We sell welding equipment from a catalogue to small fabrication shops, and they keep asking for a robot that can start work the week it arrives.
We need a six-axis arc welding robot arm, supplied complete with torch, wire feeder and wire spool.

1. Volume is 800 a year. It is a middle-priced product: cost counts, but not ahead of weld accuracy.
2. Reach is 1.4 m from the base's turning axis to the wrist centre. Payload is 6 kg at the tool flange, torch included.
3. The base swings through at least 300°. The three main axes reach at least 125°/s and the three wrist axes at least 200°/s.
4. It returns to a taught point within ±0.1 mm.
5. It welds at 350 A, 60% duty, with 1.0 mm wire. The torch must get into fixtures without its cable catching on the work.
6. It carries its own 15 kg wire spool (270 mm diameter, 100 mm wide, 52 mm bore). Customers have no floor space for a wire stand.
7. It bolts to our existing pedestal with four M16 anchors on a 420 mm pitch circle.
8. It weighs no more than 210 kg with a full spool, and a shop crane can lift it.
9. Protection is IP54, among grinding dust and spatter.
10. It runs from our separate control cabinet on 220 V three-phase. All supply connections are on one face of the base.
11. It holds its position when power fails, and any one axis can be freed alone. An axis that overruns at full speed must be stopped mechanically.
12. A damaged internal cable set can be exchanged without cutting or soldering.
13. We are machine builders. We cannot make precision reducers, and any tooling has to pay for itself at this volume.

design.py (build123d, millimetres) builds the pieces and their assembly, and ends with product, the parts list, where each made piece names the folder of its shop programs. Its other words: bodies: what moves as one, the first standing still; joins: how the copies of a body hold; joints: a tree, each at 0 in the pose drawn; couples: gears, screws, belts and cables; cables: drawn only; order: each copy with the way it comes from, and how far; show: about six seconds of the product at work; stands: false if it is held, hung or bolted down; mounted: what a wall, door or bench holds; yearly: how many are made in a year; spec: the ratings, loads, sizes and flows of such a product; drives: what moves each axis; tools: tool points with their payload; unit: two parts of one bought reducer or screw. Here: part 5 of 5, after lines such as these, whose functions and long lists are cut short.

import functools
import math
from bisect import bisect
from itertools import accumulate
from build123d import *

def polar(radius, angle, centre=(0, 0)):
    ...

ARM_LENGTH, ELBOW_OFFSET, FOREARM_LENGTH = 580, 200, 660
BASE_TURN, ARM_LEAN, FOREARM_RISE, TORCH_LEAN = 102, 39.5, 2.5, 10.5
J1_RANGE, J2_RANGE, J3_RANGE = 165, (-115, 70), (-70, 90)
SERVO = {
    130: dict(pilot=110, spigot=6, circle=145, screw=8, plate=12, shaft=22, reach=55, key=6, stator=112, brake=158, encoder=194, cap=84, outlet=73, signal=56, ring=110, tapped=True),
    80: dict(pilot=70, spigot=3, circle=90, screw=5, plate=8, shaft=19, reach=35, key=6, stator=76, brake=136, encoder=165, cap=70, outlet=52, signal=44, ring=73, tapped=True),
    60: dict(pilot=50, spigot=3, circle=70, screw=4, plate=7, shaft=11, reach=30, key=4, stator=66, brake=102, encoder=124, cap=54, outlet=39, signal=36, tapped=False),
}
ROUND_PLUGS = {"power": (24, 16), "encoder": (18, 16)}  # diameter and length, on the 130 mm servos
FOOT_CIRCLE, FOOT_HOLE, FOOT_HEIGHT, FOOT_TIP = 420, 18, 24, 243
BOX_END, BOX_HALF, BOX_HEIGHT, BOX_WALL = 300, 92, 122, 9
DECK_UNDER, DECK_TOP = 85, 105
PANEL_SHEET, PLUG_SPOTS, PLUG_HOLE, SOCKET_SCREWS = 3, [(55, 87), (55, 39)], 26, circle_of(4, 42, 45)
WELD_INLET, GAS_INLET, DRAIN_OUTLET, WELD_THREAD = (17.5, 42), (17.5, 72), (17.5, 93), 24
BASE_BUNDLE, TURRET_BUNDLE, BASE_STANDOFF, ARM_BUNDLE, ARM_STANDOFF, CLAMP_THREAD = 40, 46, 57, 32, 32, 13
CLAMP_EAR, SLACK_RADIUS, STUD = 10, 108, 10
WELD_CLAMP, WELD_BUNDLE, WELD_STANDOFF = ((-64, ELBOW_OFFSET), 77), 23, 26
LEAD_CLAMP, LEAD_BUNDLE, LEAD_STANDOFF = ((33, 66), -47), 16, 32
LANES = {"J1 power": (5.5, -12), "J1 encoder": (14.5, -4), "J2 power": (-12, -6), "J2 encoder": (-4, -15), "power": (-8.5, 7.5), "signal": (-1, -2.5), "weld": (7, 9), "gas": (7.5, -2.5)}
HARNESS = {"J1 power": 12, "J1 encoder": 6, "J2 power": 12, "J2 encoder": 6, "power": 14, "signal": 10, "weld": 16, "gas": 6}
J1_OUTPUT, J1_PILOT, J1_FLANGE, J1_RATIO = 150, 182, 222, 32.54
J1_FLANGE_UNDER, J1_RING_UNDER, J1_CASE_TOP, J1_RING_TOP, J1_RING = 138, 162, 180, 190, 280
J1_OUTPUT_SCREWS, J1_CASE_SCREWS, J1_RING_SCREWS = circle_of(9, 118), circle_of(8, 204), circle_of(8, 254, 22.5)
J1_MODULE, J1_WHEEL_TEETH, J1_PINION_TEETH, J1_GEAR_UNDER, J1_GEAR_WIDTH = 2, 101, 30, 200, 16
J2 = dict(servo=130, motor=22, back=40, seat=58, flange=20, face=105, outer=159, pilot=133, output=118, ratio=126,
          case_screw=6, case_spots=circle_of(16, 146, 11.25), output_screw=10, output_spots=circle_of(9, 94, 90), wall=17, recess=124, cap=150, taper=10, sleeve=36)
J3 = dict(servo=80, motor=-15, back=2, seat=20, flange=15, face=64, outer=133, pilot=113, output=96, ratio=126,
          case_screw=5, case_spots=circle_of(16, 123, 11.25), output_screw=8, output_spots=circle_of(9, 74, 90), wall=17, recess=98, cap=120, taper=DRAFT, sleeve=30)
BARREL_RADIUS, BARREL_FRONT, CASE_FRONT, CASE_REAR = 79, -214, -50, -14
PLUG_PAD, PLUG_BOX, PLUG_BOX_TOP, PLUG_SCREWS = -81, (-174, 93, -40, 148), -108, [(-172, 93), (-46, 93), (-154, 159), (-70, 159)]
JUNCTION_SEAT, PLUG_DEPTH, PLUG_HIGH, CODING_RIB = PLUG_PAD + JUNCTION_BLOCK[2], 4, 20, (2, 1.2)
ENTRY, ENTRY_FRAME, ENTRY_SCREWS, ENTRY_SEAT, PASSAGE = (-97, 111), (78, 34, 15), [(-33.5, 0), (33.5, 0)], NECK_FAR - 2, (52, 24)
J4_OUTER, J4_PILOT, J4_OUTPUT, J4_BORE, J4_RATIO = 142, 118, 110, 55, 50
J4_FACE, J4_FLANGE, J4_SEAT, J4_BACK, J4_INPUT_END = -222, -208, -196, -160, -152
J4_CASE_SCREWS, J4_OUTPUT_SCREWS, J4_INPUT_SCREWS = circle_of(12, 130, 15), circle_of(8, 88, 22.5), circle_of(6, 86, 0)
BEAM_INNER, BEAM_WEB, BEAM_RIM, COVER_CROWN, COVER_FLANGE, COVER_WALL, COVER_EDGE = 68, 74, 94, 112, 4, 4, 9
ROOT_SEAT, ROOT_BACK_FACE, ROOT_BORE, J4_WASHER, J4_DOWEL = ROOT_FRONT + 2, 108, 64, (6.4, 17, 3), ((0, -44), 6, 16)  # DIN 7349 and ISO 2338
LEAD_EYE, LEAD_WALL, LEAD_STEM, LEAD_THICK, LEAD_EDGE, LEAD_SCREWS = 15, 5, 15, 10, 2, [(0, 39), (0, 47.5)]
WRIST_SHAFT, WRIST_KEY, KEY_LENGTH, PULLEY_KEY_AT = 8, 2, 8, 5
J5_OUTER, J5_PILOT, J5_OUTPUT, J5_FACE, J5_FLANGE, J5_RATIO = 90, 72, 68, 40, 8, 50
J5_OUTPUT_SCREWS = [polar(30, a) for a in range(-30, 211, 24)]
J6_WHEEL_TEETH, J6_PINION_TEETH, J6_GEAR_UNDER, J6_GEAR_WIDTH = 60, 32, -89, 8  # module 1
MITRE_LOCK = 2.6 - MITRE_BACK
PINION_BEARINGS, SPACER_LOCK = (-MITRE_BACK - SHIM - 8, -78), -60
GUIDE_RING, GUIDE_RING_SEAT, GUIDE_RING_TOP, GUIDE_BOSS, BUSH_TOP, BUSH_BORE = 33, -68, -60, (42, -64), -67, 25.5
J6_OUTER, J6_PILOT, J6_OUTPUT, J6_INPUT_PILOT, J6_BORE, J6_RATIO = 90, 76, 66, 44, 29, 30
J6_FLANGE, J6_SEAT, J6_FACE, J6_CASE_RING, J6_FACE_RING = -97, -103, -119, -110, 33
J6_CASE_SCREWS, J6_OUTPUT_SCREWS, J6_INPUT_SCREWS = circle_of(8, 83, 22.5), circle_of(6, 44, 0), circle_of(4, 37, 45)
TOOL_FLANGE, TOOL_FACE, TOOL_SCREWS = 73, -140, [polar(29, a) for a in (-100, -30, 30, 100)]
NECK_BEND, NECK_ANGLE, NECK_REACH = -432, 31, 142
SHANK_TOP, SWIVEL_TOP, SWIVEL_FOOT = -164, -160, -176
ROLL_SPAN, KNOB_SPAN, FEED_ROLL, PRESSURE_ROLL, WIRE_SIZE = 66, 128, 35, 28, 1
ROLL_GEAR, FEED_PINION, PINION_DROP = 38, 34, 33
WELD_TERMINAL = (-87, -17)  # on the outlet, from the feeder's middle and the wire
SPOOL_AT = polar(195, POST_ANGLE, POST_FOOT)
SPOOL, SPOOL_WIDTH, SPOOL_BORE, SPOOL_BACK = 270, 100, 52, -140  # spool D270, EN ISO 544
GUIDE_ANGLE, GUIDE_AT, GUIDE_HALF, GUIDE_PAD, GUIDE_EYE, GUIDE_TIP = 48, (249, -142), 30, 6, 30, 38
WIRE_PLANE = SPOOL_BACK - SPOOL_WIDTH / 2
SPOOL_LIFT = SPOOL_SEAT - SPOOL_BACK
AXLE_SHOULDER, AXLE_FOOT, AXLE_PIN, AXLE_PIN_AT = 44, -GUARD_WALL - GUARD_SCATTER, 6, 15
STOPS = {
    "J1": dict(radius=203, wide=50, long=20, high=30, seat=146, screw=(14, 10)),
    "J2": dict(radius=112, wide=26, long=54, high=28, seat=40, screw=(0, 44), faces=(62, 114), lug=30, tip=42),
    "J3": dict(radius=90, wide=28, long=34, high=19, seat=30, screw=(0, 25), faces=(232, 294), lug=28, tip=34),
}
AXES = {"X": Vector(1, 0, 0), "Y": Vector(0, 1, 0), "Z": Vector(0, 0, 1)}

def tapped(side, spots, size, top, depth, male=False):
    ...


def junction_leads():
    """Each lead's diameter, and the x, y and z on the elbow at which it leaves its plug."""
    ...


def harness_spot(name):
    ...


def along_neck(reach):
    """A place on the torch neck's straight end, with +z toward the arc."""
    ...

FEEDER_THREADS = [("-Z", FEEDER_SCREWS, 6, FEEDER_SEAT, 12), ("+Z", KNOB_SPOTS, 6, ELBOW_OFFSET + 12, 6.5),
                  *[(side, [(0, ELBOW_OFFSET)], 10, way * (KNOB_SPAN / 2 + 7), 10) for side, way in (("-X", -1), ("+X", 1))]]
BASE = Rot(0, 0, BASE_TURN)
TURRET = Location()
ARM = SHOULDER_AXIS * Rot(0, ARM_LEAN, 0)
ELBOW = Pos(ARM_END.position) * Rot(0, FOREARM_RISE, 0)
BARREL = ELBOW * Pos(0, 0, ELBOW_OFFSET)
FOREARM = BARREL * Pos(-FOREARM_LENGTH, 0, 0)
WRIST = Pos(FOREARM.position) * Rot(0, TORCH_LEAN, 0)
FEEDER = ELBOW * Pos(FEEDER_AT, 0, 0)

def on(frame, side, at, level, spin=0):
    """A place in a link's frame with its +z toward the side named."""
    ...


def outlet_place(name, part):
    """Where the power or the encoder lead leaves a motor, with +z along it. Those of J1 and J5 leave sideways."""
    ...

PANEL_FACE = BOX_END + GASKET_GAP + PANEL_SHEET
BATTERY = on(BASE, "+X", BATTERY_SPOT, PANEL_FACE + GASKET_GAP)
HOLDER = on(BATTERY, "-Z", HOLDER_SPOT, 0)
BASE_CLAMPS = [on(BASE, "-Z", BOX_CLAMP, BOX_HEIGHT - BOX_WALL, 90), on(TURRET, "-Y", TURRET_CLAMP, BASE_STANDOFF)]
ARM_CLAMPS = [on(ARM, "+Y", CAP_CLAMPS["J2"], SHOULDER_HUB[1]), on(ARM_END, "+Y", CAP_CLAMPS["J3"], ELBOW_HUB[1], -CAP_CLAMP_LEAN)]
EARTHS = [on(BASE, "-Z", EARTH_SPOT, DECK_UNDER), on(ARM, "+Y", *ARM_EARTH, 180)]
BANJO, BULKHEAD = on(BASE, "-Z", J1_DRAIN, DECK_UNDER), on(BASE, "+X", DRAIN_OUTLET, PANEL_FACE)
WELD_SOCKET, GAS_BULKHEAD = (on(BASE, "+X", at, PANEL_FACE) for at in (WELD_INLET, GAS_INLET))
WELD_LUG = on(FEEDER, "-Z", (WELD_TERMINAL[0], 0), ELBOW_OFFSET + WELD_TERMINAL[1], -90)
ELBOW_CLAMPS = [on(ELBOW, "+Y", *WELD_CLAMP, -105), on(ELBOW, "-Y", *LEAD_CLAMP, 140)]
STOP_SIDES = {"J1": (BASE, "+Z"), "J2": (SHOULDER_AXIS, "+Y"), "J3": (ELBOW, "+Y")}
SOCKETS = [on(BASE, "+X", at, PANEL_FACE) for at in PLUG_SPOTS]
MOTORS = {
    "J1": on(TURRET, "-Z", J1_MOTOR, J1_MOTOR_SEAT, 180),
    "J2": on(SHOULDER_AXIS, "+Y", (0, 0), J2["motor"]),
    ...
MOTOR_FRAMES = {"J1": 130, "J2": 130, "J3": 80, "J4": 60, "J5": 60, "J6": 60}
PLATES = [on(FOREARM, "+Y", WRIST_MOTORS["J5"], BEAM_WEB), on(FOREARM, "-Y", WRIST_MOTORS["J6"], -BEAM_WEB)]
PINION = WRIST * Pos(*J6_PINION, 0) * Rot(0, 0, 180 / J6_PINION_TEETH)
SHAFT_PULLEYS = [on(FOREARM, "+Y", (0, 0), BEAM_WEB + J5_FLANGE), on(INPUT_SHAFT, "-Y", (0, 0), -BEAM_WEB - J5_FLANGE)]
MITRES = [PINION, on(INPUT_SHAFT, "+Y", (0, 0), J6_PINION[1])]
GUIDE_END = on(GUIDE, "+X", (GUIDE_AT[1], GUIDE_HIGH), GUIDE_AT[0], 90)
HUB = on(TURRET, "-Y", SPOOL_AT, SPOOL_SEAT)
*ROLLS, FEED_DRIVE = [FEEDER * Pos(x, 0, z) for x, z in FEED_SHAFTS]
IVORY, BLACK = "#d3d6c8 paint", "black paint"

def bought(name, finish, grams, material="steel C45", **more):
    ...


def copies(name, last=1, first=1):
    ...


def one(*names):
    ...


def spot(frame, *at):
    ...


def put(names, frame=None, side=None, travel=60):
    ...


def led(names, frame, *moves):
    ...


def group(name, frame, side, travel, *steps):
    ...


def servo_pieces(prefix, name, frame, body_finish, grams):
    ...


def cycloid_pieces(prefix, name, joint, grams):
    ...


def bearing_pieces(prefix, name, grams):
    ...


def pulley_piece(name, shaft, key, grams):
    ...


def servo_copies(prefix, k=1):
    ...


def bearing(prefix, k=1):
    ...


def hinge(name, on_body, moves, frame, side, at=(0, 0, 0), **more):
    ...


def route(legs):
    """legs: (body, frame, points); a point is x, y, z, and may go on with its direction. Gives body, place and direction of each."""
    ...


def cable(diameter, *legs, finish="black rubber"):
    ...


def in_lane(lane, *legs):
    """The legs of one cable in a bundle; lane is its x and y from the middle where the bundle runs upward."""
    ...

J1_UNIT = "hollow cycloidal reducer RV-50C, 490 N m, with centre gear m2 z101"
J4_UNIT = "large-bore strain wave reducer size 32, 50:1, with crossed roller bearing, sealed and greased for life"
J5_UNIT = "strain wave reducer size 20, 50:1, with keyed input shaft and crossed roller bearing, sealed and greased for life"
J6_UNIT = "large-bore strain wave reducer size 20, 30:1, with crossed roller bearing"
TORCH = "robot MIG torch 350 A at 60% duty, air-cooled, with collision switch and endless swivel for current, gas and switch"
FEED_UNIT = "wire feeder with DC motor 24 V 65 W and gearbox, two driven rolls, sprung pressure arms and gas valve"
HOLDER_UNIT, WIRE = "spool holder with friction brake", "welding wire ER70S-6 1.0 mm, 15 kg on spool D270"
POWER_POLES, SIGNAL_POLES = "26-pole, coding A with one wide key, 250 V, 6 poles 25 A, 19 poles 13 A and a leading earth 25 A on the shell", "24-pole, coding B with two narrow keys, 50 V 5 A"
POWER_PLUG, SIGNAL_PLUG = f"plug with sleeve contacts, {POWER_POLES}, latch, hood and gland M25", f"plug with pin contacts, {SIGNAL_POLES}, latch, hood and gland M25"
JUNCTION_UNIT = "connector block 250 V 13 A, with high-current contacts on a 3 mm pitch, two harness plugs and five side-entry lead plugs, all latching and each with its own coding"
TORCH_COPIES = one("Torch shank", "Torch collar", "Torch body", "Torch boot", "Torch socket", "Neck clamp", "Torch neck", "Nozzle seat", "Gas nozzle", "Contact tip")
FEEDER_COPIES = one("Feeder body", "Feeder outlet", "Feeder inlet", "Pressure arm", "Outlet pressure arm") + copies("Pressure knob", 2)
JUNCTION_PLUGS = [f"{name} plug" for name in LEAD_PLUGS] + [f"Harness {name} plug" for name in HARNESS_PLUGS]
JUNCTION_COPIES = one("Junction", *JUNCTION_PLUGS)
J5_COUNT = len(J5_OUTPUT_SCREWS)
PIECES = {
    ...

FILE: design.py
    **{f"{name} buffer": bought("polyurethane stop block {wide}x{long}x{high}, 92 Shore A, counterbored for M6".format(**STOPS[name]), "black rubber", grams, "TPU") for name, grams in (("J1", 32), ("J2", 43), ("J3", 19))},
    "Drain banjo": bought("banjo fitting M6 for 6 mm grease hose", "nickel", 9, "brass C360", threads=tapped("+Z", [(0, 0)], 6, 0, 6, male=True)),
    "Drain bulkhead": bought("bulkhead fitting M10, 6 mm grease hose to M6", "nickel", 16, "brass C360", threads=tapped("+Z", [(0, 0)], 10, 0, 11, male=True) + tapped("+Z", [(0, 0)], 6, 7, 8)),
    "Gas bulkhead": bought("push-in bulkhead union M10 with sealing ring, for 6 mm gas hose", "nickel", 20, "brass C360", threads=tapped("+Z", [(0, 0)], 10, 0, 11, male=True)),
    "Weld socket": bought("insulated panel connector 50-70 with sealing ring, IEC 60974-12, 400 A", "black plastic", 110, "brass C360", threads=tapped("+Z", [(0, 0)], WELD_THREAD, 0, 12, male=True)),
    "Weld socket nut": bought("insulating lock nut M24", "black plastic", 3, "PA6-GF30", threads=tapped("-Z", [(0, 0)], WELD_THREAD, 0, 6)),
    "Weld plug": bought("rubber-sleeved twist-lock cable coupling 50-70, IEC 60974-12, 400 A", "black rubber", 170, "brass C360"),
    "Weld lug": bought("cable lug DIN 46235 70 mm2 M8", "nickel", 45, "copper"),
    "Grease nipple": bought("grease nipple DIN 71412 A M6", "zinc steel", 3, threads=tapped("+Z", [(0, 0)], 6, 0, 5, male=True)),
    **servo_pieces("Large", "AC servo motor 130 mm, 220 V 1.5 kW 4.8 N m 3000 rpm, with 24 V brake and 17-bit absolute encoder", 130, BLACK, (4300, 2100, 1500, 300)),
    **servo_pieces("J3", "AC servo motor 80 mm, 220 V 750 W 2.4 N m 3000 rpm, with 24 V brake and 17-bit absolute encoder", 80, "aluminium", (1500, 750, 850, 130)),
    **servo_pieces("Small", "AC servo motor 60 mm, 220 V 200 W 0.64 N m 3000 rpm, 5000 rpm at most, with 24 V brake and 17-bit absolute encoder", 60, "aluminium", (620, 280, 400, 80)),
    "J1 case": bought(J1_UNIT, "blackened steel", 6400),
    "J1 output": bought(J1_UNIT, "steel", 8200, threads=tapped("-Z", J1_OUTPUT_SCREWS, 10, DECK_TOP, 19)),
    "J1 centre gear": bought(J1_UNIT, "steel", 3100),
    **cycloid_pieces("J2", "cycloidal reducer RV-42N, 126:1, 412 N m, with input gear", J2, (2100, 3700, 300)),
    **cycloid_pieces("J3", "cycloidal reducer RV-25N, 126:1, 245 N m, with input gear", J3, (1300, 2500, 170)),
    "J4 case": bought(J4_UNIT, "blackened steel", 1000),
    "J4 output": bought(J4_UNIT, "steel", 1600, threads=tapped("-X", J4_OUTPUT_SCREWS, 6, J4_FACE, 15)),
    "J4 wave generator": bought(J4_UNIT, "steel", 650, threads=tapped("+X", J4_INPUT_SCREWS, 4, J4_INPUT_END, 7)),
    "J5 case": bought(J5_UNIT, "blackened steel", 600),
    "J5 output": bought(J5_UNIT, "steel", 400, threads=tapped("-Y", J5_OUTPUT_SCREWS, 3, J5_FACE, 6)),
    "J5 wave generator": bought(J5_UNIT, "steel", 170),
    "J6 case": bought(J6_UNIT, "blackened steel", 300),
    "J6 output": bought(J6_UNIT, "steel", 280, threads=tapped("-Z", J6_OUTPUT_SCREWS, 4, J6_FACE, 8)),
    "J6 wave generator": bought(J6_UNIT, "steel", 150, threads=tapped("+Z", J6_INPUT_SCREWS, 3, J6_GEAR_UNDER + 1.5, 7)),
    **bearing_pieces("J1", "ball bearing 6813 65x85x10", 130),
    **bearing_pieces("J4", "ball bearing 6815-2RS C3 75x95x10", 150),  # both rings are tight, and the aluminium tube grows in it when warm
    **bearing_pieces("Wrist", "ball bearing 6806-2RS 30x42x7", 26),
    **bearing_pieces("Input", "ball bearing 698-2RS 8x19x6", 7),
    **bearing_pieces("Pinion", "ball bearing 6000-2RS 10x26x8", 19),
    "Mitre gear": bought("mitre bevel gear m1 z22, hardened, bore 8 with keyway 2", "steel", 16, threads=tapped("+Y", [(0, MITRE_LOCK)], 3, 8, 4)),
    "J4 pulley": pulley_piece("HTD 28-5M-09", SERVO[60]["shaft"], SERVO[60]["key"], 75),
    "Motor pulley": pulley_piece("HTD 24-3M-09", SERVO[60]["shaft"], SERVO[60]["key"], 24),
    "Shaft pulley": pulley_piece("HTD 24-3M-09 with one flange", WRIST_SHAFT, WRIST_KEY, 22),
    "J4 belt": bought("toothed belt HTD 410-5M-09", "black rubber", 25, "rubber CR"),
    "J5 belt": bought("toothed belt HTD 780-3M-09", "black rubber", 18, "rubber CR"),
    "J6 belt": bought("toothed belt HTD 639-3M-09", "black rubber", 15, "rubber CR"),
    "Socket": bought(f"potted panel socket with pin contacts, {POWER_POLES}", "grey paint", 70, "aluminium A380"),
    "Plug": bought(POWER_PLUG, "#a9adaf paint", 150, "aluminium A380"),
    "Plug gland": bought(POWER_PLUG, "black plastic", 30, "PA6"),
    "Signal socket": bought(f"potted panel socket with sleeve contacts, {SIGNAL_POLES}", "grey paint", 70, "aluminium A380"),
    "Signal plug": bought(SIGNAL_PLUG, "#a9adaf paint", 150, "aluminium A380"),
    "Signal gland": bought(SIGNAL_PLUG, "black plastic", 30, "PA6"),
    "Junction": bought(JUNCTION_UNIT, "white plastic", 55, "PA6"),
    **{name: bought(JUNCTION_UNIT, "white plastic" if "power" in name else "black plastic", 8 if "power" in name else 4, "PA6") for name in JUNCTION_PLUGS},
    "Entry frame": bought("split cable entry frame IP54 with gasket and strain-relieving grommets for 14 and 10 mm", "black plastic", 45, "PA6-GF30"),
    "Earth lug": bought("ring terminal M5, 2.5 mm2", "nickel", 2, "copper"),
    "Base cable clamp": bought(f"rubber-lined cable clamp {BASE_BUNDLE} mm on a stand-off M8", "zinc steel", 105, threads=tapped("-Z", [(0, 0)], 8, 0, CLAMP_THREAD)),
    "Turret cable clamp": bought(f"rubber-lined cable clamp {TURRET_BUNDLE} mm on a stand-off M8, screwed from behind", "zinc steel", 105, threads=tapped("-Z", [(0, 0)], 8, 0, CLAMP_THREAD)),
    "Arm cable clamp": bought(f"rubber-lined cable clamp {ARM_BUNDLE} mm on a stand-off M8", "zinc steel", 65, threads=tapped("-Z", [(0, 0)], 8, 0, CLAMP_THREAD)),
    "Weld lead clamp": bought(f"rubber-lined cable clamp {WELD_BUNDLE} mm on a stud M6", "zinc steel", 35, threads=tapped("+Z", [(0, 0)], 6, 0, STUD, male=True)),
    "Wrist lead clamp": bought(f"rubber-lined cable clamp {LEAD_BUNDLE} mm on a stud M6", "blackened steel", 35, threads=tapped("+Z", [(0, 0)], 6, 0, STUD, male=True)),
    "Lead grommet": bought("slit multi-cable grommet IP54, 40x20, for nine leads", "black rubber", 6, "rubber EPDM"),
    "Pin hole plug": bought("rubber plug for a 5 mm hole, with 7 mm head", "black rubber", 0.4, "rubber EPDM"),
    "Cable seal": bought(f"slit multi-cable sealing insert IP54, {TURRET_BUNDLE} mm, with skirt, for eight cables", "black rubber", 30, "rubber EPDM"),
    "Standoff": bought("spacer M3x12, tapped through", "brass", 2, "brass C360", threads=tapped("+Z", [(0, 0)], 3, 12, 12)),
    "Cell holder": bought("holder for one AA cell, with lead", "black plastic", 6, "PP"),
    "Encoder cell": {"bought": "CELL AA"},
    "Torch shank": bought(TORCH, "black plastic", 260, "PA6-GF30"),
    "Torch swivel": bought(TORCH, "black plastic", 60, "brass C360"),
    "Torch collar": bought(TORCH, "brass", 130, "brass C360"),
    "Torch body": bought(TORCH, "#e6e8e8 paint", 220, "aluminium 6061-T6"),
    "Torch boot": bought(TORCH, "black rubber", 40, "silicone"),
    "Torch socket": bought(TORCH, "chrome", 55),
    "Neck clamp": bought(TORCH, "brass", 200, "brass C360"),
    "Torch neck": bought(TORCH, "black plastic", 160, "copper"),
    "Nozzle seat": bought(TORCH, "brass", 28, "brass C360"),
    "Gas nozzle": bought(TORCH, "nickel", 60, "copper"),
    "Contact tip": bought(TORCH, "copper", 25, "copper"),
    "Feeder body": bought(FEED_UNIT, "aluminium", 2900, "aluminium A380", threads=[entry for thread in FEEDER_THREADS for entry in tapped(*thread)]),
    "Feed pinion": bought(FEED_UNIT, "steel", 50),
    "Feed roll": bought(FEED_UNIT, "steel", 110, threads=tapped("-Y", [(0, 0)], 6, -7, 10)),
    "Roll knob": bought(FEED_UNIT, "black plastic", 14, "PA6", threads=tapped("-Y", [(0, 0)], 6, -7, 8, male=True)),
    "Pressure arm": bought(FEED_UNIT, "chrome", 80),
    "Outlet pressure arm": bought(FEED_UNIT, "chrome", 80),
    "Pressure knob": bought(FEED_UNIT, "black plastic", 40, threads=tapped("+Z", [(0, 0)], 6, 12, 6, male=True)),
    "Feeder outlet": bought(FEED_UNIT, "brass", 90, "brass C360", threads=tapped("-X", [(0, 0)], 10, -71, 8, male=True) + tapped("-Z", [(WELD_TERMINAL[0], 0)], 8, WELD_TERMINAL[1], 13)),
    "Feeder inlet": bought(FEED_UNIT, "black plastic", 50, "PA6", threads=tapped("+X", [(0, 0)], 10, 71, 8, male=True)),
    "Conduit end": bought("wire conduit end fitting M12", "black plastic", 70, threads=tapped("+Z", [(0, 0)], 12, 0, 22, male=True)),
    "Conduit nut": {"bought": "ISO4035 M12"},
    "Spool axle": bought(HOLDER_UNIT, "zinc steel", 600, threads=tapped("-Z", [(0, 0)], 10, AXLE_FOOT, 18)),
    "Spool hub": bought(HOLDER_UNIT, "black plastic", 260, "PA6-GF30", threads=tapped("+Z", [(0, 0)], 48, SPOOL_LIFT + SPOOL_WIDTH + 8, 20, male=True)),
    "Spool nut": bought("star nut M48x2 for a spool holder", "black plastic", 80, "PA6", threads=tapped("-Z", [(0, 0)], 48, 0, 20)),
    "Spool": bought(WIRE, "black plastic", 650, "ABS"),
    "Wire pack": bought(WIRE, "copper", 15000, "mild steel S235"),
}

BODIES = {
    "base": one("Base"),
    "turret": one("Turret", "J1 case", "J1 ring", "J1 bearing outer", "J1 oil seal", "J2 case", "Grease nipple", "Spool post", "Guide arm", "Guide pad", "Conduit end", "Conduit nut", "Spool guard", "Spool axle", "Axle screw")
    + copies("J1 case screw", 8) + copies("J1 ring screw", 8) + servo_copies("Large") + servo_copies("Large", 2) + copies("Large motor O-ring", 2) + copies("Large motor screw", 8)
    + copies("J2 case screw", 16) + copies("Post screw", 2) + copies("Guide arm screw", 2) + copies("Guide pad screw", 2)
    + one("Turret O-ring", "J1 case O-ring", "J2 case O-ring") + ["Grease plug-2", "Turret cable clamp-1", "Cable seal-1", "Base clamp screw-2"] + copies("J2 buffer", 2) + copies("Buffer screw", 4, 3),
    "lower arm": one("Lower arm", "J2 output", "J3 output", "Shoulder cap", "Elbow cap", "Short sleeve", "Arm plug") + copies("Output O-ring", 2) + copies("J2 output screw", 9) + copies("J3 output screw", 9)
    + copies("Cap screw", 8) + copies("Grease nipple", 3, 2) + copies("Zero sleeve", 2) + copies("Zero screw", 2)
    + copies("J2 washer", 9) + copies("J3 washer", 9) + copies("Arm cable clamp", 2) + copies("Arm clamp screw", 2) + ["Earth lug-2", "Earth screw-2"],
    "elbow": one("Elbow housing", "J3 case", "J3 case O-ring", "J3 motor O-ring", "Plug cover", "J4 nut plate", "J4 case", "J4 bearing outer", "J4 belt", "Belt cover gasket", "Belt cover", "Guide sleeve", "Feeder shelf", "Feeder pad")
    + servo_copies("J3") + servo_copies("Small") + copies("J3 case screw", 16) + copies("J3 motor screw", 4) + copies("Junction screw", 3) + copies("Plug cover screw", 4) + copies("J4 case screw", 12) + copies("J4 motor screw", 4)
    + copies("Belt cover screw", 6) + copies("Sleeve screw", 4) + copies("Shelf screw", 4) + copies("Pad screw", 2) + copies("Feeder washer", 4) + copies("Feeder screw", 4) + FEEDER_COPIES + ["Grease plug-3"]
    + JUNCTION_COPIES + copies("J3 buffer", 2) + copies("Buffer screw", 6, 5) + copies("Entry frame screw", 2)
    + one("Entry frame", "Weld lead clamp", "Wrist lead clamp", "Plug cover gasket", "Lead grommet", "Weld lug", "Weld lug washer", "Weld lug screw"),
    "forearm": one("Forearm", "Forearm sleeve", "Lead holder", "J4 dowel", "J4 output", "Pin hole plug", "Near cover", "Far cover", "J5 belt", "J6 belt", "J5 case", "J6 input housing", "Wrist bearing inner") + servo_copies("Small", 2) + servo_copies("Small", 3)
    + copies("J4 output screw", 8) + copies("Cover gasket", 2) + copies("Cover screw", 14) + copies("Motor plate", 2) + copies("Wrist motor screw", 8) + copies("Motor plate screw", 8) + copies("J5 case screw", 8)
    + copies("Input housing screw", 8) + copies("Input bearing outer", 2) + ["Input seal-1"] + copies("J4 washer", 8) + copies("Lead holder screw", 2),
    "wrist": one("Wrist body", "J5 output", "Wrist bearing outer", "Bearing spacer", "Spacer lock screw", "J6 case", "J6 case O-ring", "Wrist seal", "Guide ring", "Wrist ring") + copies("J5 output screw", J5_COUNT)
    + copies("Pinion bearing outer", 2) + copies("J6 case screw", 8) + copies("Ring dowel", 2) + copies("Ring screw", 8) + copies("Grease nipple", 5, 4) + copies("Grease plug", 5, 4),
    "tool": one("J6 output", "Tool flange", "Flange O-ring", "Wrist bush", "Bush liner", "Torch mount", "Torch pin", "Torch clamp") + copies("Tool dowel", 2)
    + copies("Flange screw", 6) + copies("Mount screw", 4) + copies("Clamp screw", 4) + TORCH_COPIES,
    "swivel": one("Torch swivel"),
    "J1 gear": one("J1 centre gear", "J1 bearing inner"),
    "J1 rotor": one("Large rotor", "J1 pinion", "Pinion washer", "Pinion screw"),
    "J2 rotor": ["Large rotor-2"] + one("J2 input gear", "Input gear screw"),
    "J3 rotor": one("J3 rotor", "J3 input gear") + ["Input gear screw-2"],
    "J4 input": one("J4 wave generator", "J4 drive tube", "J4 bearing inner") + copies("J4 tube screw", 6),
    "J4 rotor": one("Small rotor", "J4 pulley", "Pulley set screw"),
    "J5 input": one("J5 wave generator", "Shaft pulley") + ["Pulley set screw-4"],
    "J5 rotor": ["Small rotor-2", "Motor pulley-1", "Pulley set screw-2"],
    "J6 input": one("J6 wave generator", "J6 wheel") + copies("J6 wheel screw", 4),
    "J6 pinion": one("J6 pinion shaft", "Mitre gear", "Mitre set screw", "Mitre shim", "Shaft key") + copies("Pinion bearing inner", 2),
    "J6 shaft": ["J6 input shaft-1", "Mitre gear-2", "Mitre set screw-2", "Mitre shim-2", "Shaft pulley-2", "Pulley set screw-5"] + copies("Shaft key", 3, 2) + copies("Input bearing inner", 2),
    "J6 rotor": ["Small rotor-3", "Motor pulley-2", "Pulley set screw-3"],
    "spool": one("Spool hub", "Spool", "Wire pack", "Spool nut"),
    "feed": one("Feed pinion"),
    **{f"feed roll {k}": [f"Feed roll-{k}", f"Roll knob-{k}"] for k in (1, 2)},
}


def wrist_motor(name, k, side):
    place, first = PLATES[k - 1], 4 * k - 3
    return [*group(name + " motor", FOREARM, side, 160, put(servo_copies("Small", k + 1) + [f"Small rotor-{k + 1}"]), put(f"Motor plate-{k}", place, "+Z"),
                   put(copies("Wrist motor screw", first + 3, first), place, "-Z", 150), put(f"Motor pulley-{k}", place, "+Z"), put(f"Pulley set screw-{k + 1}", MOTORS[name], "+Y")),
            put(copies("Motor plate screw", first + 3, first), FOREARM, side)]


def hub_cap_steps(name, k):
    return group(name, ARM, "+Y", 60, put(name + "-1"), put(f"Arm cable clamp-{k}", ARM, "+Y"), put(f"Arm clamp screw-{k}", ARM, "-Y"))


def buffer_steps(name, first):
    return [put(names, *STOP_SIDES[name]) for names in (copies(name + " buffer", 2), copies("Buffer screw", first + 1, first))]


# The belts are endless, not wound: each is looped round its motor's pulley and slid sideways on to the driven one, which has no outer flange
# The harness comes ready-made on the panel. Its plugs are fed through the base, the cable tube, the lower arm and the elbow's passage;
# then the clamps, the slit seals and the entry frame close round it, and the floor plate goes on. It comes out the same way, uncut.
ORDER = [
    put("Base-1"),
    put("Base cable clamp-1", BASE, "-Z", 130), put("Base clamp screw-1", BASE, "+Z"), put("Earth lug-1", BASE, "-Z", 110), put("Earth screw-1", BASE, "-Z", 110),
    *buffer_steps("J1", 1), put("J1 O-ring-1", BASE, "+Z"),
    *group("turret", TURRET, "+Z", 120, put("Turret-1"), put("J1 oil seal-1", TURRET, "-Z", 120), put("Turret O-ring-1", TURRET, "-Z", 120),
           group("J1 gear", TURRET, "-Z", 120, put("J1 centre gear-1"), put(bearing("J1"), TURRET, "+Z")),
           group("J1 reducer", TURRET, "-Z", 100, put(one("J1 case", "J1 output")), put("J1 case O-ring-1", TURRET, "+Z"), put("J1 ring-1", TURRET, "+Z"), put(copies("J1 case screw", 8), TURRET, "-Z", 80)),
           put(copies("J1 ring screw", 8), TURRET, "-Z", 110)),
    put(copies("J1 output screw", 9) + ["Tube O-ring-1"], BASE, "-Z", 130), put("Cable tube-1", BASE, "-Z", 260), put(copies("Tube screw", 4), BASE, "-Z", 110),
    put("Drain banjo-1", BASE, "-Z", 110),
    put("Cable seal-1", TURRET, "+Z"), led(["Turret cable clamp-1"], TURRET, (0, 0, 92), (20, 0, 0), (0, 150, 0)), put("Base clamp screw-2", TURRET, "+Y", 130), *buffer_steps("J2", 3),
    *group("J1 motor", TURRET, "+Z", 340, put(servo_copies("Large") + ["Large rotor-1"]), put("Large motor O-ring-1", TURRET, "-Z", 70), put("J1 pinion-1", TURRET, "-Z"),
           put("Pinion washer-1", TURRET, "-Z"), put("Pinion screw-1", TURRET, "-Z")),
    put(copies("Large motor screw", 4), TURRET, "+Z", 230), put(["Grease nipple-1", "Grease plug-2"], TURRET, "+Z", 120),
    *group("J2 reducer", ARM, "+Y", 150, put(one("J2 case", "J2 output")), put("J2 case O-ring-1", ARM, "-Y")), put(copies("J2 case screw", 16), ARM, "+Y", 80), put("Output O-ring-1", ARM, "+Y"),
    put("Lower arm-1", ARM, "+Y", 140), put(copies("J2 washer", 9), ARM, "+Y"), put(copies("J2 output screw", 9), ARM, "+Y"),
    *group("J2 motor", ARM, "-Y", 300, put(servo_copies("Large", 2) + ["Large rotor-2"]), put("Large motor O-ring-2", ARM, "+Y", 70), put("J2 input gear-1", ARM, "+Y"), put("Input gear screw-1", ARM, "+Y")),
    put(copies("Large motor screw", 8, 5), ARM, "-Y", 230),
    put(copies("Zero sleeve", 2) + ["Short sleeve-1"], ARM, "-Y"), put(copies("Zero screw", 2) + ["Arm plug-1"], ARM, "-Y"), put("Earth lug-2", ARM, "+Y"), put("Earth screw-2", ARM, "+Y"),
    *group("elbow", ARM, "-Y", 260, put("Elbow housing-1"), put("Grease plug-3", ELBOW, "+X"), buffer_steps("J3", 5),
           group("J3 reducer", ARM, "+Y", 100, put(one("J3 case", "J3 output")), put("J3 case O-ring-1", ARM, "-Y")), put(copies("J3 case screw", 16), ARM, "+Y", 80), put("Output O-ring-2", ARM, "+Y")),
    put(copies("J3 washer", 9), ARM, "+Y"), put(copies("J3 output screw", 9) + copies("Grease nipple", 3, 2), ARM, "+Y", 80),
    *hub_cap_steps("Shoulder cap", 1), *hub_cap_steps("Elbow cap", 2), put(copies("Cap screw", 8), ARM, "+Y"),
    *group("J3 motor", ARM, "-Y", 240, put(servo_copies("J3") + ["J3 rotor-1"]), put("J3 motor O-ring-1", ARM, "+Y"), put("J3 input gear-1", ARM, "+Y"), put("Input gear screw-2", ARM, "+Y")),
    put(copies("J3 motor screw", 4), ARM, "-Y", 190),
    *group("panel", BASE, "+X", 60, put("Connector panel-1"), put(one("Socket", "Signal socket"), BASE, "+X"), put(copies("Socket screw", 8), BASE, "+X"),
           put(one("Weld socket", "Gas bulkhead", "Drain bulkhead"), BASE, "+X"), put(copies("Bulkhead nut", 2) + one("Weld socket nut", "Panel gasket"), BASE, "-X"), put("Grease plug-1", BASE, "+X")),
    put(copies("Panel screw", 6), BASE, "+X"), put(JUNCTION_COPIES, ELBOW, "-Y", 110), put(copies("Junction screw", 3) + ["Wrist lead clamp-1"], ELBOW, "-Y", 110),
    put(one("Entry frame", "Weld lead clamp"), ELBOW, "+Y"), put(copies("Entry frame screw", 2), ELBOW, "+Y"),
    put("Floor gasket-1", BASE, "-Z"), put("Floor plate-1", BASE, "-Z"), put(copies("Floor screw", 6), BASE, "-Z"),
    put("Plug cover gasket-1", ELBOW, "-Y", 90), put("Lead grommet-1", ELBOW, "-Y", 90), put("Plug cover-1", ELBOW, "-Y", 90), put(copies("Plug cover screw", 4), ELBOW, "-Y", 90),
    *group("J4 reducer", ELBOW, "-X", 220, put(one("J4 case", "J4 output", "J4 wave generator")), put("J4 drive tube-1", ELBOW, "+X"), put(copies("J4 tube screw", 6), ELBOW, "+X", 150)),
    put(copies("J4 case screw", 12), ELBOW, "-X"), put(bearing("J4"), ELBOW, "+X", 70),
    *group("J4 motor", ELBOW, "-X", 220, put(servo_copies("Small") + ["Small rotor-1"]), put("J4 pulley-1", ELBOW, "+X"), put("Pulley set screw-1", MOTORS["J4"], "+Y")),
    put("J4 nut plate-1", ELBOW, "+X"), put(copies("J4 motor screw", 4), ELBOW, "-X", 190), {"put": ["J4 belt-1"], "in_place": "wound"},
    put("Belt cover gasket-1", ELBOW, "+X", 130), put("Belt cover-1", ELBOW, "+X", 130), put(copies("Belt cover screw", 6), ELBOW, "+X"), put("Guide sleeve-1", ELBOW, "+X", 160), put(copies("Sleeve screw", 4), ELBOW, "+X"),
    put("Forearm sleeve-1", ELBOW, "-X", 90), *group("forearm", ELBOW, "-X", 60, put("Forearm-1"), put("J4 dowel-1", ELBOW, "+X")),
    led(copies("J4 washer", 8) + ["Lead holder-1"], FOREARM, (-40, 0, 0), (0, 0, -180)), put(copies("J4 output screw", 8) + copies("Lead holder screw", 2), FOREARM, "-X", 520),
    *group("wrist", WRIST, "-Z", 140, put("Wrist body-1"),
           group("J6 pinion", WRIST, "-Z", 100, put("J6 pinion shaft-1"), put(bearing("Pinion", 2), WRIST, "+Z", 80), put("Bearing spacer-1", WRIST, "+Z", 80), put(bearing("Pinion"), WRIST, "+Z"),
                 put("Mitre shim-1", WRIST, "+Z"), put("Shaft key-1", MITRES[0], "+X"), put("Mitre gear-1", WRIST, "+Z"), put("Mitre set screw-1", MITRES[0], "+Y")),
           put("Spacer lock screw-1", WRIST, "-Y"), put(bearing("Wrist"), WRIST, "-Y"), put("Guide ring-1", WRIST, "-Z"), put(copies("Ring dowel", 2) + ["Wrist seal-1"], WRIST, "-Z"),
           put("Grease nipple-4", WRIST, "+Z"), put("Grease nipple-5", WRIST, "+Y"), put(copies("Grease plug", 5, 4), WRIST, "+X"),
           group("J6 reducer", WRIST, "-Z", 60, put(one("J6 case", "J6 output", "J6 wave generator")), put("J6 case O-ring-1", WRIST, "-Z"), put("Wrist ring-1", WRIST, "-Z"), put(copies("J6 case screw", 8), WRIST, "+Z"),
                 put("J6 wheel-1", WRIST, "+Z"), put(copies("J6 wheel screw", 4), WRIST, "+Z")),
           put(copies("Ring screw", 8), WRIST, "-Z")),
    *group("J5 reducer", FOREARM, "+Y", 80, put(one("J5 case", "J5 output", "J5 wave generator")), put("Shaft pulley-1", FOREARM, "+Y"), put("Pulley set screw-4", SHAFT_PULLEYS[0], "+Y")),
    put(copies("J5 case screw", 8), FOREARM, "+Y"),
    led(copies("J5 output screw", J5_COUNT), WRIST, (0, -22, 0), (0, 0, 100)),
    *group("J6 input", FOREARM, "-Y", 70, put("J6 input housing-1"), put("Input seal-1", FOREARM, "+Y"),
           group("J6 shaft", FOREARM, "+Y", 70, put("J6 input shaft-1"), put(bearing("Input"), FOREARM, "-Y"), put("Mitre shim-2", FOREARM, "+Y"), put("Shaft key-2", MITRES[1], "+X"), put("Mitre gear-2", FOREARM, "+Y"), put("Mitre set screw-2", MITRES[1], "+Y")),
           put(bearing("Input", 2), FOREARM, "-Y"), put("Shaft key-3", SHAFT_PULLEYS[1], "+X"), put("Shaft pulley-2", FOREARM, "-Y"), put("Pulley set screw-5", SHAFT_PULLEYS[1], "+Y")),
    put(copies("Input housing screw", 8), FOREARM, "-Y"),
    *wrist_motor("J5", 1, "+Y"), *wrist_motor("J6", 2, "-Y"), {"put": one("J5 belt", "J6 belt"), "in_place": "wound"},
    put("Pin hole plug-1", FOREARM, "+Y"), put("Cover gasket-1", FOREARM, "-Y"), put("Near cover-1", FOREARM, "-Y"), put(copies("Cover screw", 7), FOREARM, "-Y"), put("Cover gasket-2", FOREARM, "+Y"), put("Far cover-1", FOREARM, "+Y"), put(copies("Cover screw", 14, 8), FOREARM, "+Y"),
    put("Flange O-ring-1", WRIST, "-Z"), *group("flange", WRIST, "-Z", 80, put("Tool flange-1"), put(one("Tool dowel", "Wrist bush"), WRIST, "+Z"), put("Bush liner-1", WRIST, "+Z", 80)), put(copies("Flange screw", 6), WRIST, "-Z"),
    *group("mount", WRIST, "-Z", 60, put("Torch mount-1"), put("Tool dowel-2", WRIST, "+Z"), put("Torch pin-1", WRIST, "+X")), put(copies("Mount screw", 4), WRIST, "-Z", 40),
    put(TORCH_COPIES + BODIES["swivel"], WRIST, "+X", 150), put("Torch clamp-1", WRIST, "+X"), put(copies("Clamp screw", 4), WRIST, "+X"),
    put("Feeder shelf-1", ELBOW, "+X", 110), put(copies("Shelf screw", 4), ELBOW, "+Z", 230),
    *group("feeder", ELBOW, "+Z", 230, put(FEEDER_COPIES + BODIES["feed"] + BODIES["feed roll 1"] + BODIES["feed roll 2"]), put("Feeder pad-1", ELBOW, "-Z"), put(copies("Feeder washer", 4), ELBOW, "-Z"),
           put(copies("Feeder screw", 4) + ["Weld lug-1"], ELBOW, "-Z"), put("Weld lug washer-1", ELBOW, "-Z"), put("Weld lug screw-1", ELBOW, "-Z")), put(copies("Pad screw", 2), ELBOW, "-Z"),
    *group("spool bracket", TURRET, "-Y", 140, put("Spool post-1"), put("Guide arm-1", TURRET, "-Y"), put(copies("Guide arm screw", 2), TURRET, "-Y"), put("Spool guard-1", TURRET, "-Y", 140),
           put(one("Spool axle", "Spool hub"), TURRET, "-Y", 140), put("Axle screw-1", TURRET, "+Y"), put("Guide pad-1", GUIDE_END, "+Z"),
           put(copies("Guide pad screw", 2) + ["Conduit end-1"], GUIDE_END, "+Z"), put("Conduit nut-1", GUIDE_END, "-Z", 30)),
    put(copies("Post screw", 2), TURRET, "-Y", 160), put(one("Spool", "Wire pack"), TURRET, "-Y", 140), put("Spool nut-1", TURRET, "-Y"),
    *group("battery", BASE, "+X", 60, put("Battery cover-1"), put(copies("Standoff", 2) + one("Cell holder", "Battery gasket"), BASE, "-X"), put(copies("Standoff screw", 2), BASE, "+X"),
           put(copies("Holder screw", 2) + ["Battery board-1"], BASE, "-X"), put(copies("Board screw", 2) + ["Encoder cell-1"], BASE, "-X")),
    put(copies("Battery cover screw", 4), BASE, "+X"), put(["Plug-1", "Plug gland-1"], BASE, "+X"), put(["Signal plug-1", "Signal gland-1"], BASE, "+X"), put("Weld plug-1", BASE, "+X"),
]


# Electrics. The drives, the 24 V supply, the brake relays and the two-channel stop circuit stand in the control cabinet;
# a stop button or the torch's collision switch takes the power off all six drives, drops the brakes and ends the arc.
#   220 V three-phase from the six drives, Plug-1, 18 poles: J1 and J2 8.5 A each (25 A peak, 2.5 mm2), J3 4.5 A (13 A, 1 mm2), J4 to J6 1.6 A each (5 A, 0.5 mm2)
#   24 V 3.5 A from six brake relays, Plug-1, 7 poles: a pole for each brake and one return, so that a hold-to-run button in the cabinet frees any one axis without drive power
#   Earth, Plug-1, leading contact: by the socket's shell to the panel, to a screw of its own in the base and in the lower arm, and by a core in each power lead to each motor and its link
#   5 V 0.9 A and RS-485 from the drives, Signal plug-1, 14 poles: one supply pair, and a screened pair for each encoder
#   3.6 V 0.3 mA from the cell, through the battery board's fuse and diode into Signal socket-1: it keeps the encoders' turn count while the cabinet is off
#   24 V 3 A (7 A peak) from the welding source, Signal plug-1, 8 poles: feeder motor on two poles each way, and gas valve; the collision switch comes back by the swivel, the torch cable and the feeder lead
#   14 to 36 V 350 A at 60% duty from the welding source: 70 mm2 lead to the feeder's outlet, torch cable and swivel to the tip, back by the work clamp; the feeder stands on an insulating pad
# The two plugs differ in keys and in gender, so neither enters the other's socket.
# The cabinet has the mains fuses, and each drive limits its motor's current.
# J1 and J2 have leads from the sockets to plugs on the motors. A power and a signal harness carry the rest and plug into the back of Junction-1.
# Five plugs on its front feed J3 to J6 and the feeder; by size and coding rib each enters its own way only.
# Between two clamps the cables hang free, with slack for the joint's whole range; a loop in the base gives J1 a metre to twist in.

ARM_MIDDLE, WELD_LANES = (0, 7.5), {"weld": 3.2, "gas": -8.2}
WRIST_LANES = {"J5 power": (3.5, 2.7), "J6 power": (-3.5, 2.7), "J5 encoder": (-2.6, -3.4), "J6 encoder": (2.6, -3.4)}  # along y, and outward in their loop


def through_clamp(body_name, clamp, standoff, sense, half=10, lane=0):
    return (body_name, clamp, *[(lane, y * sense, standoff, 0, sense, 0) for y in (-half, half)])

def up_the_base(name, inlet, behind=18):
    """From the panel through the box's clamp, once round under the deck, up the cable tube and through the turret's clamp."""
    loop = [(*polar(SLACK_RADIUS, bearing), 34, *polar(1, bearing + 90), 0) for bearing in range(75, 301, 45)]
    return [("base", BASE, (PANEL_FACE - behind, *inlet, -1, 0, 0)),
            *in_lane(LANES[name], through_clamp("base", BASE_CLAMPS[0], BASE_STANDOFF, 1), ("base", BASE, (104, 72, 43), *loop, (98, -45, 32, 0.2, 1, 0), (44, 14, 31, -1, 0, 0.2), (0, 0, DECK_UNDER - 2, 0, 0, 1)),
                     through_clamp("turret", BASE_CLAMPS[1], BASE_STANDOFF, 1))]


def up_the_arm(name):
    """Over the turret's far wall, in a loop to the shoulder's clamp, in and out by the lower arm's windows, and from the elbow's clamp round its front."""
    return in_lane(Vector(*LANES[name]) - Vector(*ARM_MIDDLE), ("turret", TURRET, (12, 56, 334, 0.15, 1, 0.35), (0, 135, 342), (-74, 180, 342), (-150, 188, 366), (-163, 178, 422)),
                   through_clamp("lower arm", ARM_CLAMPS[0], ARM_STANDOFF, -1), ("lower arm", ARM, (2, 128, 168, 0.1, -0.6, 1), (4, 88, 245, 0, 0, 1), (4, 86, 370, 0, 0, 1), (7, 118, 440, 0.1, 0.5, 1)),
                   through_clamp("lower arm", ARM_CLAMPS[1], ARM_STANDOFF, -1), ("elbow", ELBOW, (-16, 168, 48, -0.25, 0.6, 1)))


def into_junction(name):
    x, z = harness_spot(name)
    return ("elbow", ELBOW, (x + 16, 133, z + 10, -0.3, -1, 0.1), (x, ENTRY_SEAT + ENTRY_FRAME[2] + 8, z, 0, -1, 0), (x, JUNCTION_SEAT + PLUG_HIGH, z, 0, -1, 0))


def along_the_barrel(name):
    return through_clamp("elbow", ELBOW_CLAMPS[0], WELD_STANDOFF, 1, 7, WELD_LANES[name])


def from_junction(name, *legs):
    """A lead from its plug straight through the grommet, and on."""
    d, x, y, z = junction_leads()[name]
    return cable(d, ("elbow", ELBOW, (x, y, z, 1, 0, 0), (PLUG_BOX[2] + 1, y, z, 1, 0, 0)), *legs)


def to_the_wrist(name):
    """Through the clamp, in a slack loop behind the elbow, and through the J4 sleeves to the lead holder."""
    loop = [(2, -74, 52, -1, 0.15, 0), (-27, -66, 82, 0, 0.1, 1), (0, -62, 112, 1, 0.1, 0.2), (50, -52, 138), (70, -34, 182), (30, -5, ELBOW_OFFSET + LEAD_EYE + 4, -1, 0.25, 0), (CASE_REAR + 10, 0, ELBOW_OFFSET + LEAD_EYE, -1, 0, 0)]
    middle = route([("elbow", ELBOW, (22, -88, 124, 1, 0.1, -0.5)), through_clamp("elbow", ELBOW_CLAMPS[1], LEAD_STANDOFF, 1, 7), ("elbow", ELBOW, *loop),
                    ("forearm", FOREARM, *[(x, 0, LEAD_EYE, -1, 0, 0) for x in (ROOT_SEAT, ROOT_SEAT - LEAD_THICK)])])
    return [(body_name, Location(), (*Plane(place, x_dir=AXES["Y"] - along * along.Y, z_dir=along).from_local_coords(WRIST_LANES[name]), *along)) for body_name, place, along in middle]


def on_the_floor(d, *spots):
    return ("base", TURRET, *[(x, y, d / 2) for x, y in spots])


def motor_outlet(name, part, link):
    """The end of a lead, in the power or the encoder plug of a motor."""
    return (link, outlet_place(name, part), (0, 0, ROUND_PLUGS[part][1] * (MOTOR_FRAMES[name] == 130), 0, 0, -1))


def pin(socket, y, z):
    return (PLUG_SPOTS[socket][0] + y, PLUG_SPOTS[socket][1] + z)


CABLES = [
    cable(18, ("base", SOCKETS[0], (0, 0, 90, 0, 0, 1), (0, 0, 122, 0, 0, 1)), ("base", BASE, (505, 85, 66), (535, 170, 28), (480, 250, 9))),
    cable(18, ("base", SOCKETS[1], (0, 0, 90, 0, 0, 1), (0, 0, 122, 0, 0, 1)), ("base", BASE, (485, 85, 24), (490, 155, 9), (435, 225, 9))),
    # J1 and J2: power with brake, and encoder
    cable(HARNESS["J1 power"], *up_the_base("J1 power", pin(0, -6, -4)), ("turret", TURRET, (24, -36, 318), (58, -68, 364, 0.3, -0.1, 1)), motor_outlet("J1", "power", "turret")),
    cable(HARNESS["J1 encoder"], *up_the_base("J1 encoder", pin(1, -8, 0)), ("turret", TURRET, (44, -24, 335), (84, -56, 410, 0.3, 0, 1)), motor_outlet("J1", "encoder", "turret")),
    cable(HARNESS["J2 power"], *up_the_base("J2 power", pin(0, 6, -4)), ("turret", TURRET, (-3, -21, 305), (-2, -55, 326), (-14, -92, 354), (-20, -115, 400, 0, -0.3, 1)), motor_outlet("J2", "power", "turret")),
    cable(HARNESS["J2 encoder"], *up_the_base("J2 encoder", pin(1, -2, -8)), ("turret", TURRET, (2, -29, 298), (2, -62, 316), (-14, -102, 348), (-21, -136, 398), (-44, -151, 430)), motor_outlet("J2", "encoder", "turret")),
    # Power and signal harness, welding lead and gas hose
    cable(HARNESS["power"], *up_the_base("power", pin(0, 1, 7)), *up_the_arm("power"), into_junction("power")),
    cable(HARNESS["signal"], *up_the_base("signal", pin(1, 2, 5)), *up_the_arm("signal"), into_junction("signal")),
    cable(HARNESS["weld"], on_the_floor(HARNESS["weld"], (500, -215), (350, -70), (270, 120), (190, 330)), ("base", BASE, (452, -62, 26)), ("base", WELD_SOCKET, (0, 0, 90, 0, 0, -1))),
    cable(HARNESS["gas"], on_the_floor(HARNESS["gas"], (510, -205), (362, -62), (283, 125), (200, 340)), ("base", BASE, (466, -62, 46), (400, 8, 72)), ("base", GAS_BULKHEAD, (0, 0, 16, 0, 0, -1))),
    cable(HARNESS["weld"], *up_the_base("weld", WELD_INLET, 28), *up_the_arm("weld"), ("elbow", ELBOW, (-109, 191, 132, -0.65, -0.55, 0.35)), along_the_barrel("weld"), ("elbow", ELBOW, (38, 104, 200, 1, 0, -0.35)), ("elbow", WELD_LUG, (44, 0, 8, -1, 0, 0))),
    cable(HARNESS["gas"], *up_the_base("gas", GAS_INLET), *up_the_arm("gas"), ("elbow", ELBOW, (-91, 176, 131, -0.65, -0.55, 0.35)), along_the_barrel("gas"), ("elbow", ELBOW, (30, 70, 170)), ("elbow", FEEDER, (-69, 16, ELBOW_OFFSET - 45, 1, 0, 0))),
    # Earth: socket to base, and from the power harness to the lower arm
    cable(4, ("base", BASE, (PANEL_FACE - 18, *pin(0, -9, 6), -1, 0, 0), (240, 26, 98), (190, 22, 88), (140, 22, 80)), ("base", EARTHS[0], (18, 0, 3, -1, 0, 0)), finish="#9ab82a plastic"),
    cable(4, ("lower arm", ARM, (-12, 160, 78, 0.3, -0.3, 1), (2, 146, 98)), ("lower arm", EARTHS[1], (18, 0, 3, -1, 0, 0)), finish="#9ab82a plastic"),
    # Grease hose from under the J1 reducer to its outlet on the panel
    cable(6, ("base", BANJO, (14, 0, 5, 1, 0, 0)), ("base", BASE, (150, -8, 78), (225, 6, 90)), ("base", BULKHEAD, (0, 0, -18, 0, 0, 1)), finish="white plastic"),
    # J3 and J4
    from_junction("J3 power", ("elbow", ELBOW, (-14, -91, 83, 0, 0, -1), (-40, -92, 56, -1, 0, -0.1), (-80, -84, 27)), motor_outlet("J3", "power", "elbow")),
    from_junction("J3 encoder", ("elbow", ELBOW, (-9, -100, 88, 0, -0.25, -1), (-40, -114, 58), (-68, -138, 35), (-68, -160, 10)), motor_outlet("J3", "encoder", "elbow")),
    from_junction("J4 power", ("elbow", ELBOW, (-17, -118, 112, 0, -1, 0.15), (-40, -140, 120, -1, 0, 0), (-86, -128, 132, -1, 0.35, 0.35)), motor_outlet("J4", "power", "elbow")),
    from_junction("J4 encoder", ("elbow", ELBOW, (-21, -114, 119, 0, -1, 0.3), (-40, -131, 129, -1, 0, 0.2), (-80, -140, 138), (-140, -122, 134)), motor_outlet("J4", "encoder", "elbow")),
    # J5 and J6
    from_junction("J5 power", *to_the_wrist("J5 power"), motor_outlet("J5", "power", "forearm")),
    from_junction("J5 encoder", *to_the_wrist("J5 encoder"), motor_outlet("J5", "encoder", "forearm")),
    from_junction("J6 power", *to_the_wrist("J6 power"), ("forearm", FOREARM, (240, -22, 16, -1, 0, 0), (215, -22, 39, 0, 0.1, 1)), motor_outlet("J6", "power", "forearm")),
    from_junction("J6 encoder", *to_the_wrist("J6 encoder"), ("forearm", FOREARM, (370, 0, 19, -1, 0, 0), (244, 32, 22, -1, 0, 0), (220, 36, 42)), motor_outlet("J6", "encoder", "forearm")),
    # Feeder motor, gas valve and collision switch
    from_junction("feeder", ("elbow", ELBOW, (0, -74, 126), (22, -40, 130), (62, 0, 122), (112, 52, 114)), ("elbow", FEEDER, (-28, 64, 111), (0, 64, ELBOW_OFFSET - 64, 0, 0, 1))),
    # Torch cable with wire, gas, current and the switch cores, and the switch's lead on the torch
    cable(22, ("elbow", FEEDER, (-104, 0, ELBOW_OFFSET, -1, 0, 0)), ("elbow", BARREL, (CASE_REAR, 0, -4, -1, 0, 0)), ("forearm", FOREARM, (ROOT_SEAT, 0, -12), (310, 0, -22), (200, 0, 4), (112, 0, 42), (38, 0, 20)),
          ("wrist", WRIST, (0, 0, GUIDE_RING_TOP - 2, 0, 0, -1)), ("swivel", WRIST, (0, 0, SWIVEL_TOP, 0, 0, -1))),
    cable(7, ("tool", WRIST, (5, -16.3, -200, 0, -1, -0.5), (-1, -34, -226), (-4, -32, -256), (4, -31, -281), (23, -12, -298, 0.4, 1, -0.2))),
    # Wire from the spool and between the feeder's rolls, and its conduit, long enough for the arm's lowest forward reach
    cable(WIRE_SIZE, ("elbow", FEEDER, (130, 0, ELBOW_OFFSET, -1, 0, 0), (-104, 0, ELBOW_OFFSET, -1, 0, 0)), finish="copper"),
    cable(WIRE_SIZE, ("turret", on(TURRET, "-Y", SPOOL_AT, WIRE_PLANE, GUIDE_ANGLE), (8, -127, 0)), ("turret", GUIDE_END, (0, 0, -16, 0, 0, 1)), finish="copper"),
    cable(9, ("turret", GUIDE_END, (0, 0, 56, 0, 0, 1), (0, 0, 110, 0, 0, 1)), ("turret", TURRET, (650, -150, 600), (1050, -65, 576), (1370, 35, 596), (1500, 90, 680), (1425, 95, 820)),
          ("elbow", TURRET, (1220, 72, 947), (950, 35, 1037)), ("elbow", FEEDER, (175, 0, ELBOW_OFFSET, -1, 0, 0), (130, 0, ELBOW_OFFSET, -1, 0, 0))),
    # Cell to board, board to the signal socket
    cable(2, ("base", HOLDER, (-27, 0, 13, 0, 0, 1)), ("base", BATTERY, (-24, -4, -29), (-14, 8, -30), (-11, 11, -19.6, 0, 0, 1)), finish="red plastic"),
    cable(2, ("base", BATTERY, (11, 11, -19.6, 0, 0, -1), (28, 2, -33)), ("base", BASE, (BOX_END - 20, 34, 57), (BOX_END - 30, 68, 50), (PANEL_FACE - 18, *pin(1, 7, -5), 1, 0, 0)), finish="red plastic"),
]
WRIST_BEND = TORCH_LEAN - FOREARM_RISE - 90
ELBOW_BEND = FOREARM_RISE - ARM_LEAN

product = {
    "name": "Six-axis arc welding robot",
    "yearly": 800,
    "pieces": PIECES,
    "bodies": BODIES,
    "joins": [
        ["J1 bearing inner-1", "J1 centre gear-1", "press"], ["J1 oil seal-1", "Turret-1", "press"],
        ["J4 bearing inner-1", "J4 drive tube-1", "press"], ["J4 bearing outer-1", "Elbow housing-1", "press"],
        ["Wrist bearing outer-1", "Wrist body-1", "press"], ["Wrist seal-1", "Wrist body-1", "press"], ["Input seal-1", "J6 input housing-1", "press"], ["Wrist bush-1", "Tool flange-1", "press"], ["Bush liner-1", "Wrist bush-1", "press"],
        ["J1 bearing outer-1", "Turret-1", "glue"], ["Pinion bearing outer-2", "Wrist body-1", "glue"],  # centre gear and pinion slide in by hand with their bearings; removable retaining compound keeps these rings from creeping
        *[[f"{name} bearing inner-{k}", shaft, "press"] for k in (1, 2) for name, shaft in (("Input", "J6 input shaft-1"), ("Pinion", "J6 pinion shaft-1"))],
        ["Input bearing outer-2", "J6 input housing-1", "press"],
        *[[f"Ring dowel-{k}", "Wrist body-1", "press"] for k in (1, 2)],
        ["Tool dowel-1", "Tool flange-1", "press"], ["Tool dowel-2", "Torch mount-1", "press"], ["Torch pin-1", "Torch mount-1", "press"], ["J4 dowel-1", "Forearm-1", "press"], ["Pin hole plug-1", "Forearm-1", "press"],
        ["Plug-1", "Socket-1", "press"], ["Signal plug-1", "Signal socket-1", "press"], ["Weld plug-1", "Weld socket-1", "press"],
        ["Torch shank-1", "Torch clamp-1", "clamp"], ["Cable seal-1", "Turret cable clamp-1", "clamp"], ["Encoder cell-1", "Cell holder-1", "snap"],
    ],
    "joints": [
        hinge("J1", "base", "turret", TURRET, "+Z", (0, 0, J1_FLANGE_UNDER), range=[BASE_TURN - J1_RANGE, BASE_TURN + J1_RANGE]),
        hinge("J2", "turret", "lower arm", ARM, "+Y", (0, J2["seat"], 0), range=[limit - ARM_LEAN for limit in J2_RANGE]),
        hinge("J3", "lower arm", "elbow", ELBOW, "+Y", (0, J3["seat"], 0), range=[limit - ELBOW_BEND for limit in J3_RANGE]),
        hinge("J4", "elbow", "forearm", BARREL, "+X", (J4_SEAT, 0, 0), range=[-150, 150]),
        hinge("J5", "forearm", "wrist", FOREARM, "+Y", range=[-110 - WRIST_BEND, 110 - WRIST_BEND]),
        hinge("J6", "wrist", "tool", WRIST, "+Z", (0, 0, J6_SEAT), range=[-360, 360]),
        hinge("J1 gear", "turret", "J1 gear", TURRET, "+Z", (0, 0, J1_GEAR_UNDER)),
        *[hinge(name + " rotor", link, name + " rotor", MOTORS[name], "+Z")
          for name, link in (("J1", "turret"), ("J2", "turret"), ("J3", "elbow"), ("J4", "elbow"), ("J5", "forearm"), ("J6", "forearm"))],
        hinge("J4 input", "elbow", "J4 input", BARREL, "+X", (J4_BACK, 0, 0)),
        hinge("J5 input", "forearm", "J5 input", FOREARM, "+Y", (0, BEAM_WEB, 0)),
        hinge("J6 input", "wrist", "J6 input", WRIST, "+Z", (0, 0, J6_FLANGE)),
        hinge("J6 pinion", "wrist", "J6 pinion", PINION, "+Z", (0, 0, SPACER_LOCK)),
        hinge("J6 shaft", "wrist", "J6 shaft", FOREARM, "+Y", (0, -BEAM_WEB, 0)),
        hinge("spool", "turret", "spool", HUB, "+Z", (0, 0, SPOOL_LIFT), holds_by=["Spool hub-1", "Spool axle-1"]),
        hinge("swivel", "tool", "swivel", WRIST, "+Z", (0, 0, SHANK_TOP)),
        hinge("feed", "elbow", "feed", FEED_DRIVE, "+Y", (0, 14, 0)),
        *[hinge(f"feed roll {k}", "elbow", f"feed roll {k}", place, "+Y", (0, 14, 0)) for k, place in enumerate(ROLLS, 1)],
    ],
    "couples": [
        {"follows": "J1 gear", "drive": "J1", "ratio": J1_RATIO, "between": ["J1 centre gear-1", "J1 output-1"], "unit": True},
        {"follows": "J1 rotor", "drive": "J1 gear", "ratio": J1_WHEEL_TEETH / J1_PINION_TEETH, "between": ["J1 pinion-1", "J1 centre gear-1"]},
        {"follows": "J2 rotor", "drive": "J2", "ratio": J2["ratio"], "between": ["J2 input gear-1", "J2 output-1"], "unit": True},
        {"follows": "J3 rotor", "drive": "J3", "ratio": -J3["ratio"], "between": ["J3 input gear-1", "J3 output-1"], "unit": True},
        {"follows": "J4 input", "drive": "J4", "ratio": -J4_RATIO, "between": ["J4 wave generator-1", "J4 output-1"], "unit": True},
        {"follows": "J4 rotor", "drive": "J4 input", "between": ["J4 pulley-1", "J4 drive tube-1"], "belt": "J4 belt-1"},
        {"follows": "J5 input", "drive": "J5", "ratio": -J5_RATIO, "between": ["J5 wave generator-1", "J5 output-1"], "unit": True},
        {"follows": "J5 rotor", "drive": "J5 input", "between": ["Motor pulley-1", "Shaft pulley-1"], "belt": "J5 belt-1"},
        {"follows": "J6 input", "drive": "J6", "ratio": -J6_RATIO, "between": ["J6 wave generator-1", "J6 output-1"], "unit": True},
        {"follows": "J6 pinion", "drive": "J6 input", "ratio": -J6_WHEEL_TEETH / J6_PINION_TEETH, "between": ["J6 pinion shaft-1", "J6 wheel-1"]},
        {"follows": "J6 shaft", "drive": "J6 pinion", "ratio": -1, "between": ["Mitre gear-2", "Mitre gear-1"]},
        {"follows": "J6 rotor", "drive": "J6 shaft", "between": ["Motor pulley-2", "Shaft pulley-2"], "belt": "J6 belt-1"},
        *[{"follows": f"feed roll {k}", "drive": "feed", "ratio": -FEED_PINION / ROLL_GEAR, "between": [f"Feed roll-{k}", "Feed pinion-1"], "unit": True} for k in (1, 2)],
    ],
    # Rated torque is the motor's through its gearing at 70 to 80%, or the reducer's rating where that is less.
    # The 6 kg of payload include torch and mount. At full stretch with all of it J2 passes its reducer's life rating, as on other arms of this class;
    # its motor gives 484 N m without end, and the peak is over twice the load.
    "drives": [
        {"joint": "J1", "by": ["Large stator-1", "Large rotor-1"], "rated": 420, "peak": 1200, "speed": 163, "brake": True},
        {"joint": "J2", "by": ["Large stator-2", "Large rotor-2"], "rated": 412, "peak": 1029, "speed": 142, "brake": True},
        {"joint": "J3", "by": ["J3 stator-1", "J3 rotor-1"], "rated": 240, "peak": 612, "speed": 142, "brake": True},
        {"joint": "J4", "by": ["Small stator-1", "Small rotor-1"], "rated": 36, "peak": 92, "speed": 223, "brake": True},
        {"joint": "J5", "by": ["Small stator-2", "Small rotor-2"], "rated": 22, "peak": 56, "speed": 360, "brake": True},
        {"joint": "J6", "by": ["Small stator-3", "Small rotor-3"], "rated": 15, "peak": 27, "speed": 400, "brake": True, "with": "J5"},
        {"joint": "feed", "by": ["Feeder body-1", "Feed pinion-1"], "rated": 1.8, "peak": 4, "speed": 1200},
    ],
    "tools": [{"on": "Tool flange-1", "at": spot(WRIST, 0, 0, TOOL_FACE), "payload_kg": 6}],
    "cables": CABLES,
    "order": ORDER,
    "show": [
        {"move": {"J1": 30, "J2": -45, "J3": 25, "J4": 20, "J5": 10, "J6": 60, "swivel": -60}, "seconds": 1.4},
        {"move": {"J2": -62, "J3": 30, "J5": 22}, "seconds": 0.7},
        {"move": {"J1": -20, "J4": -20, "J6": -60, "swivel": 60, "spool": 200, "feed": 1620}, "seconds": 2.4, "steady": True},
        {"move": {"J2": -20, "J3": 50, "J5": 115, "J4": 60}, "seconds": 1},
        {"move": {"J1": 0, "J2": 0, "J3": 0, "J4": 0, "J5": 0, "J6": 0, "swivel": 0}, "seconds": 1.2},
    ],
    "stands": False,
    "mounted": ["Base-1"],
    # IP54: the base and the junction are closed by gaskets and cable seals, the belts' covers have gaskets, and the motors and plugs have their own seals; only sheathed cables lie in the arms
    "spec": {"grams": 188000, "volts": 220, "ip": 54, "mates": [["Base-1", f"PCD {FOOT_CIRCLE}"]],
             "flows": [{"of": "shielding gas", "bar": 2, "in": spot(WRIST, 0, 0, -182), "out": spot(WRIST * along_neck(0), 6, 0, NECK_REACH - 12), "bore": 2}]},
}
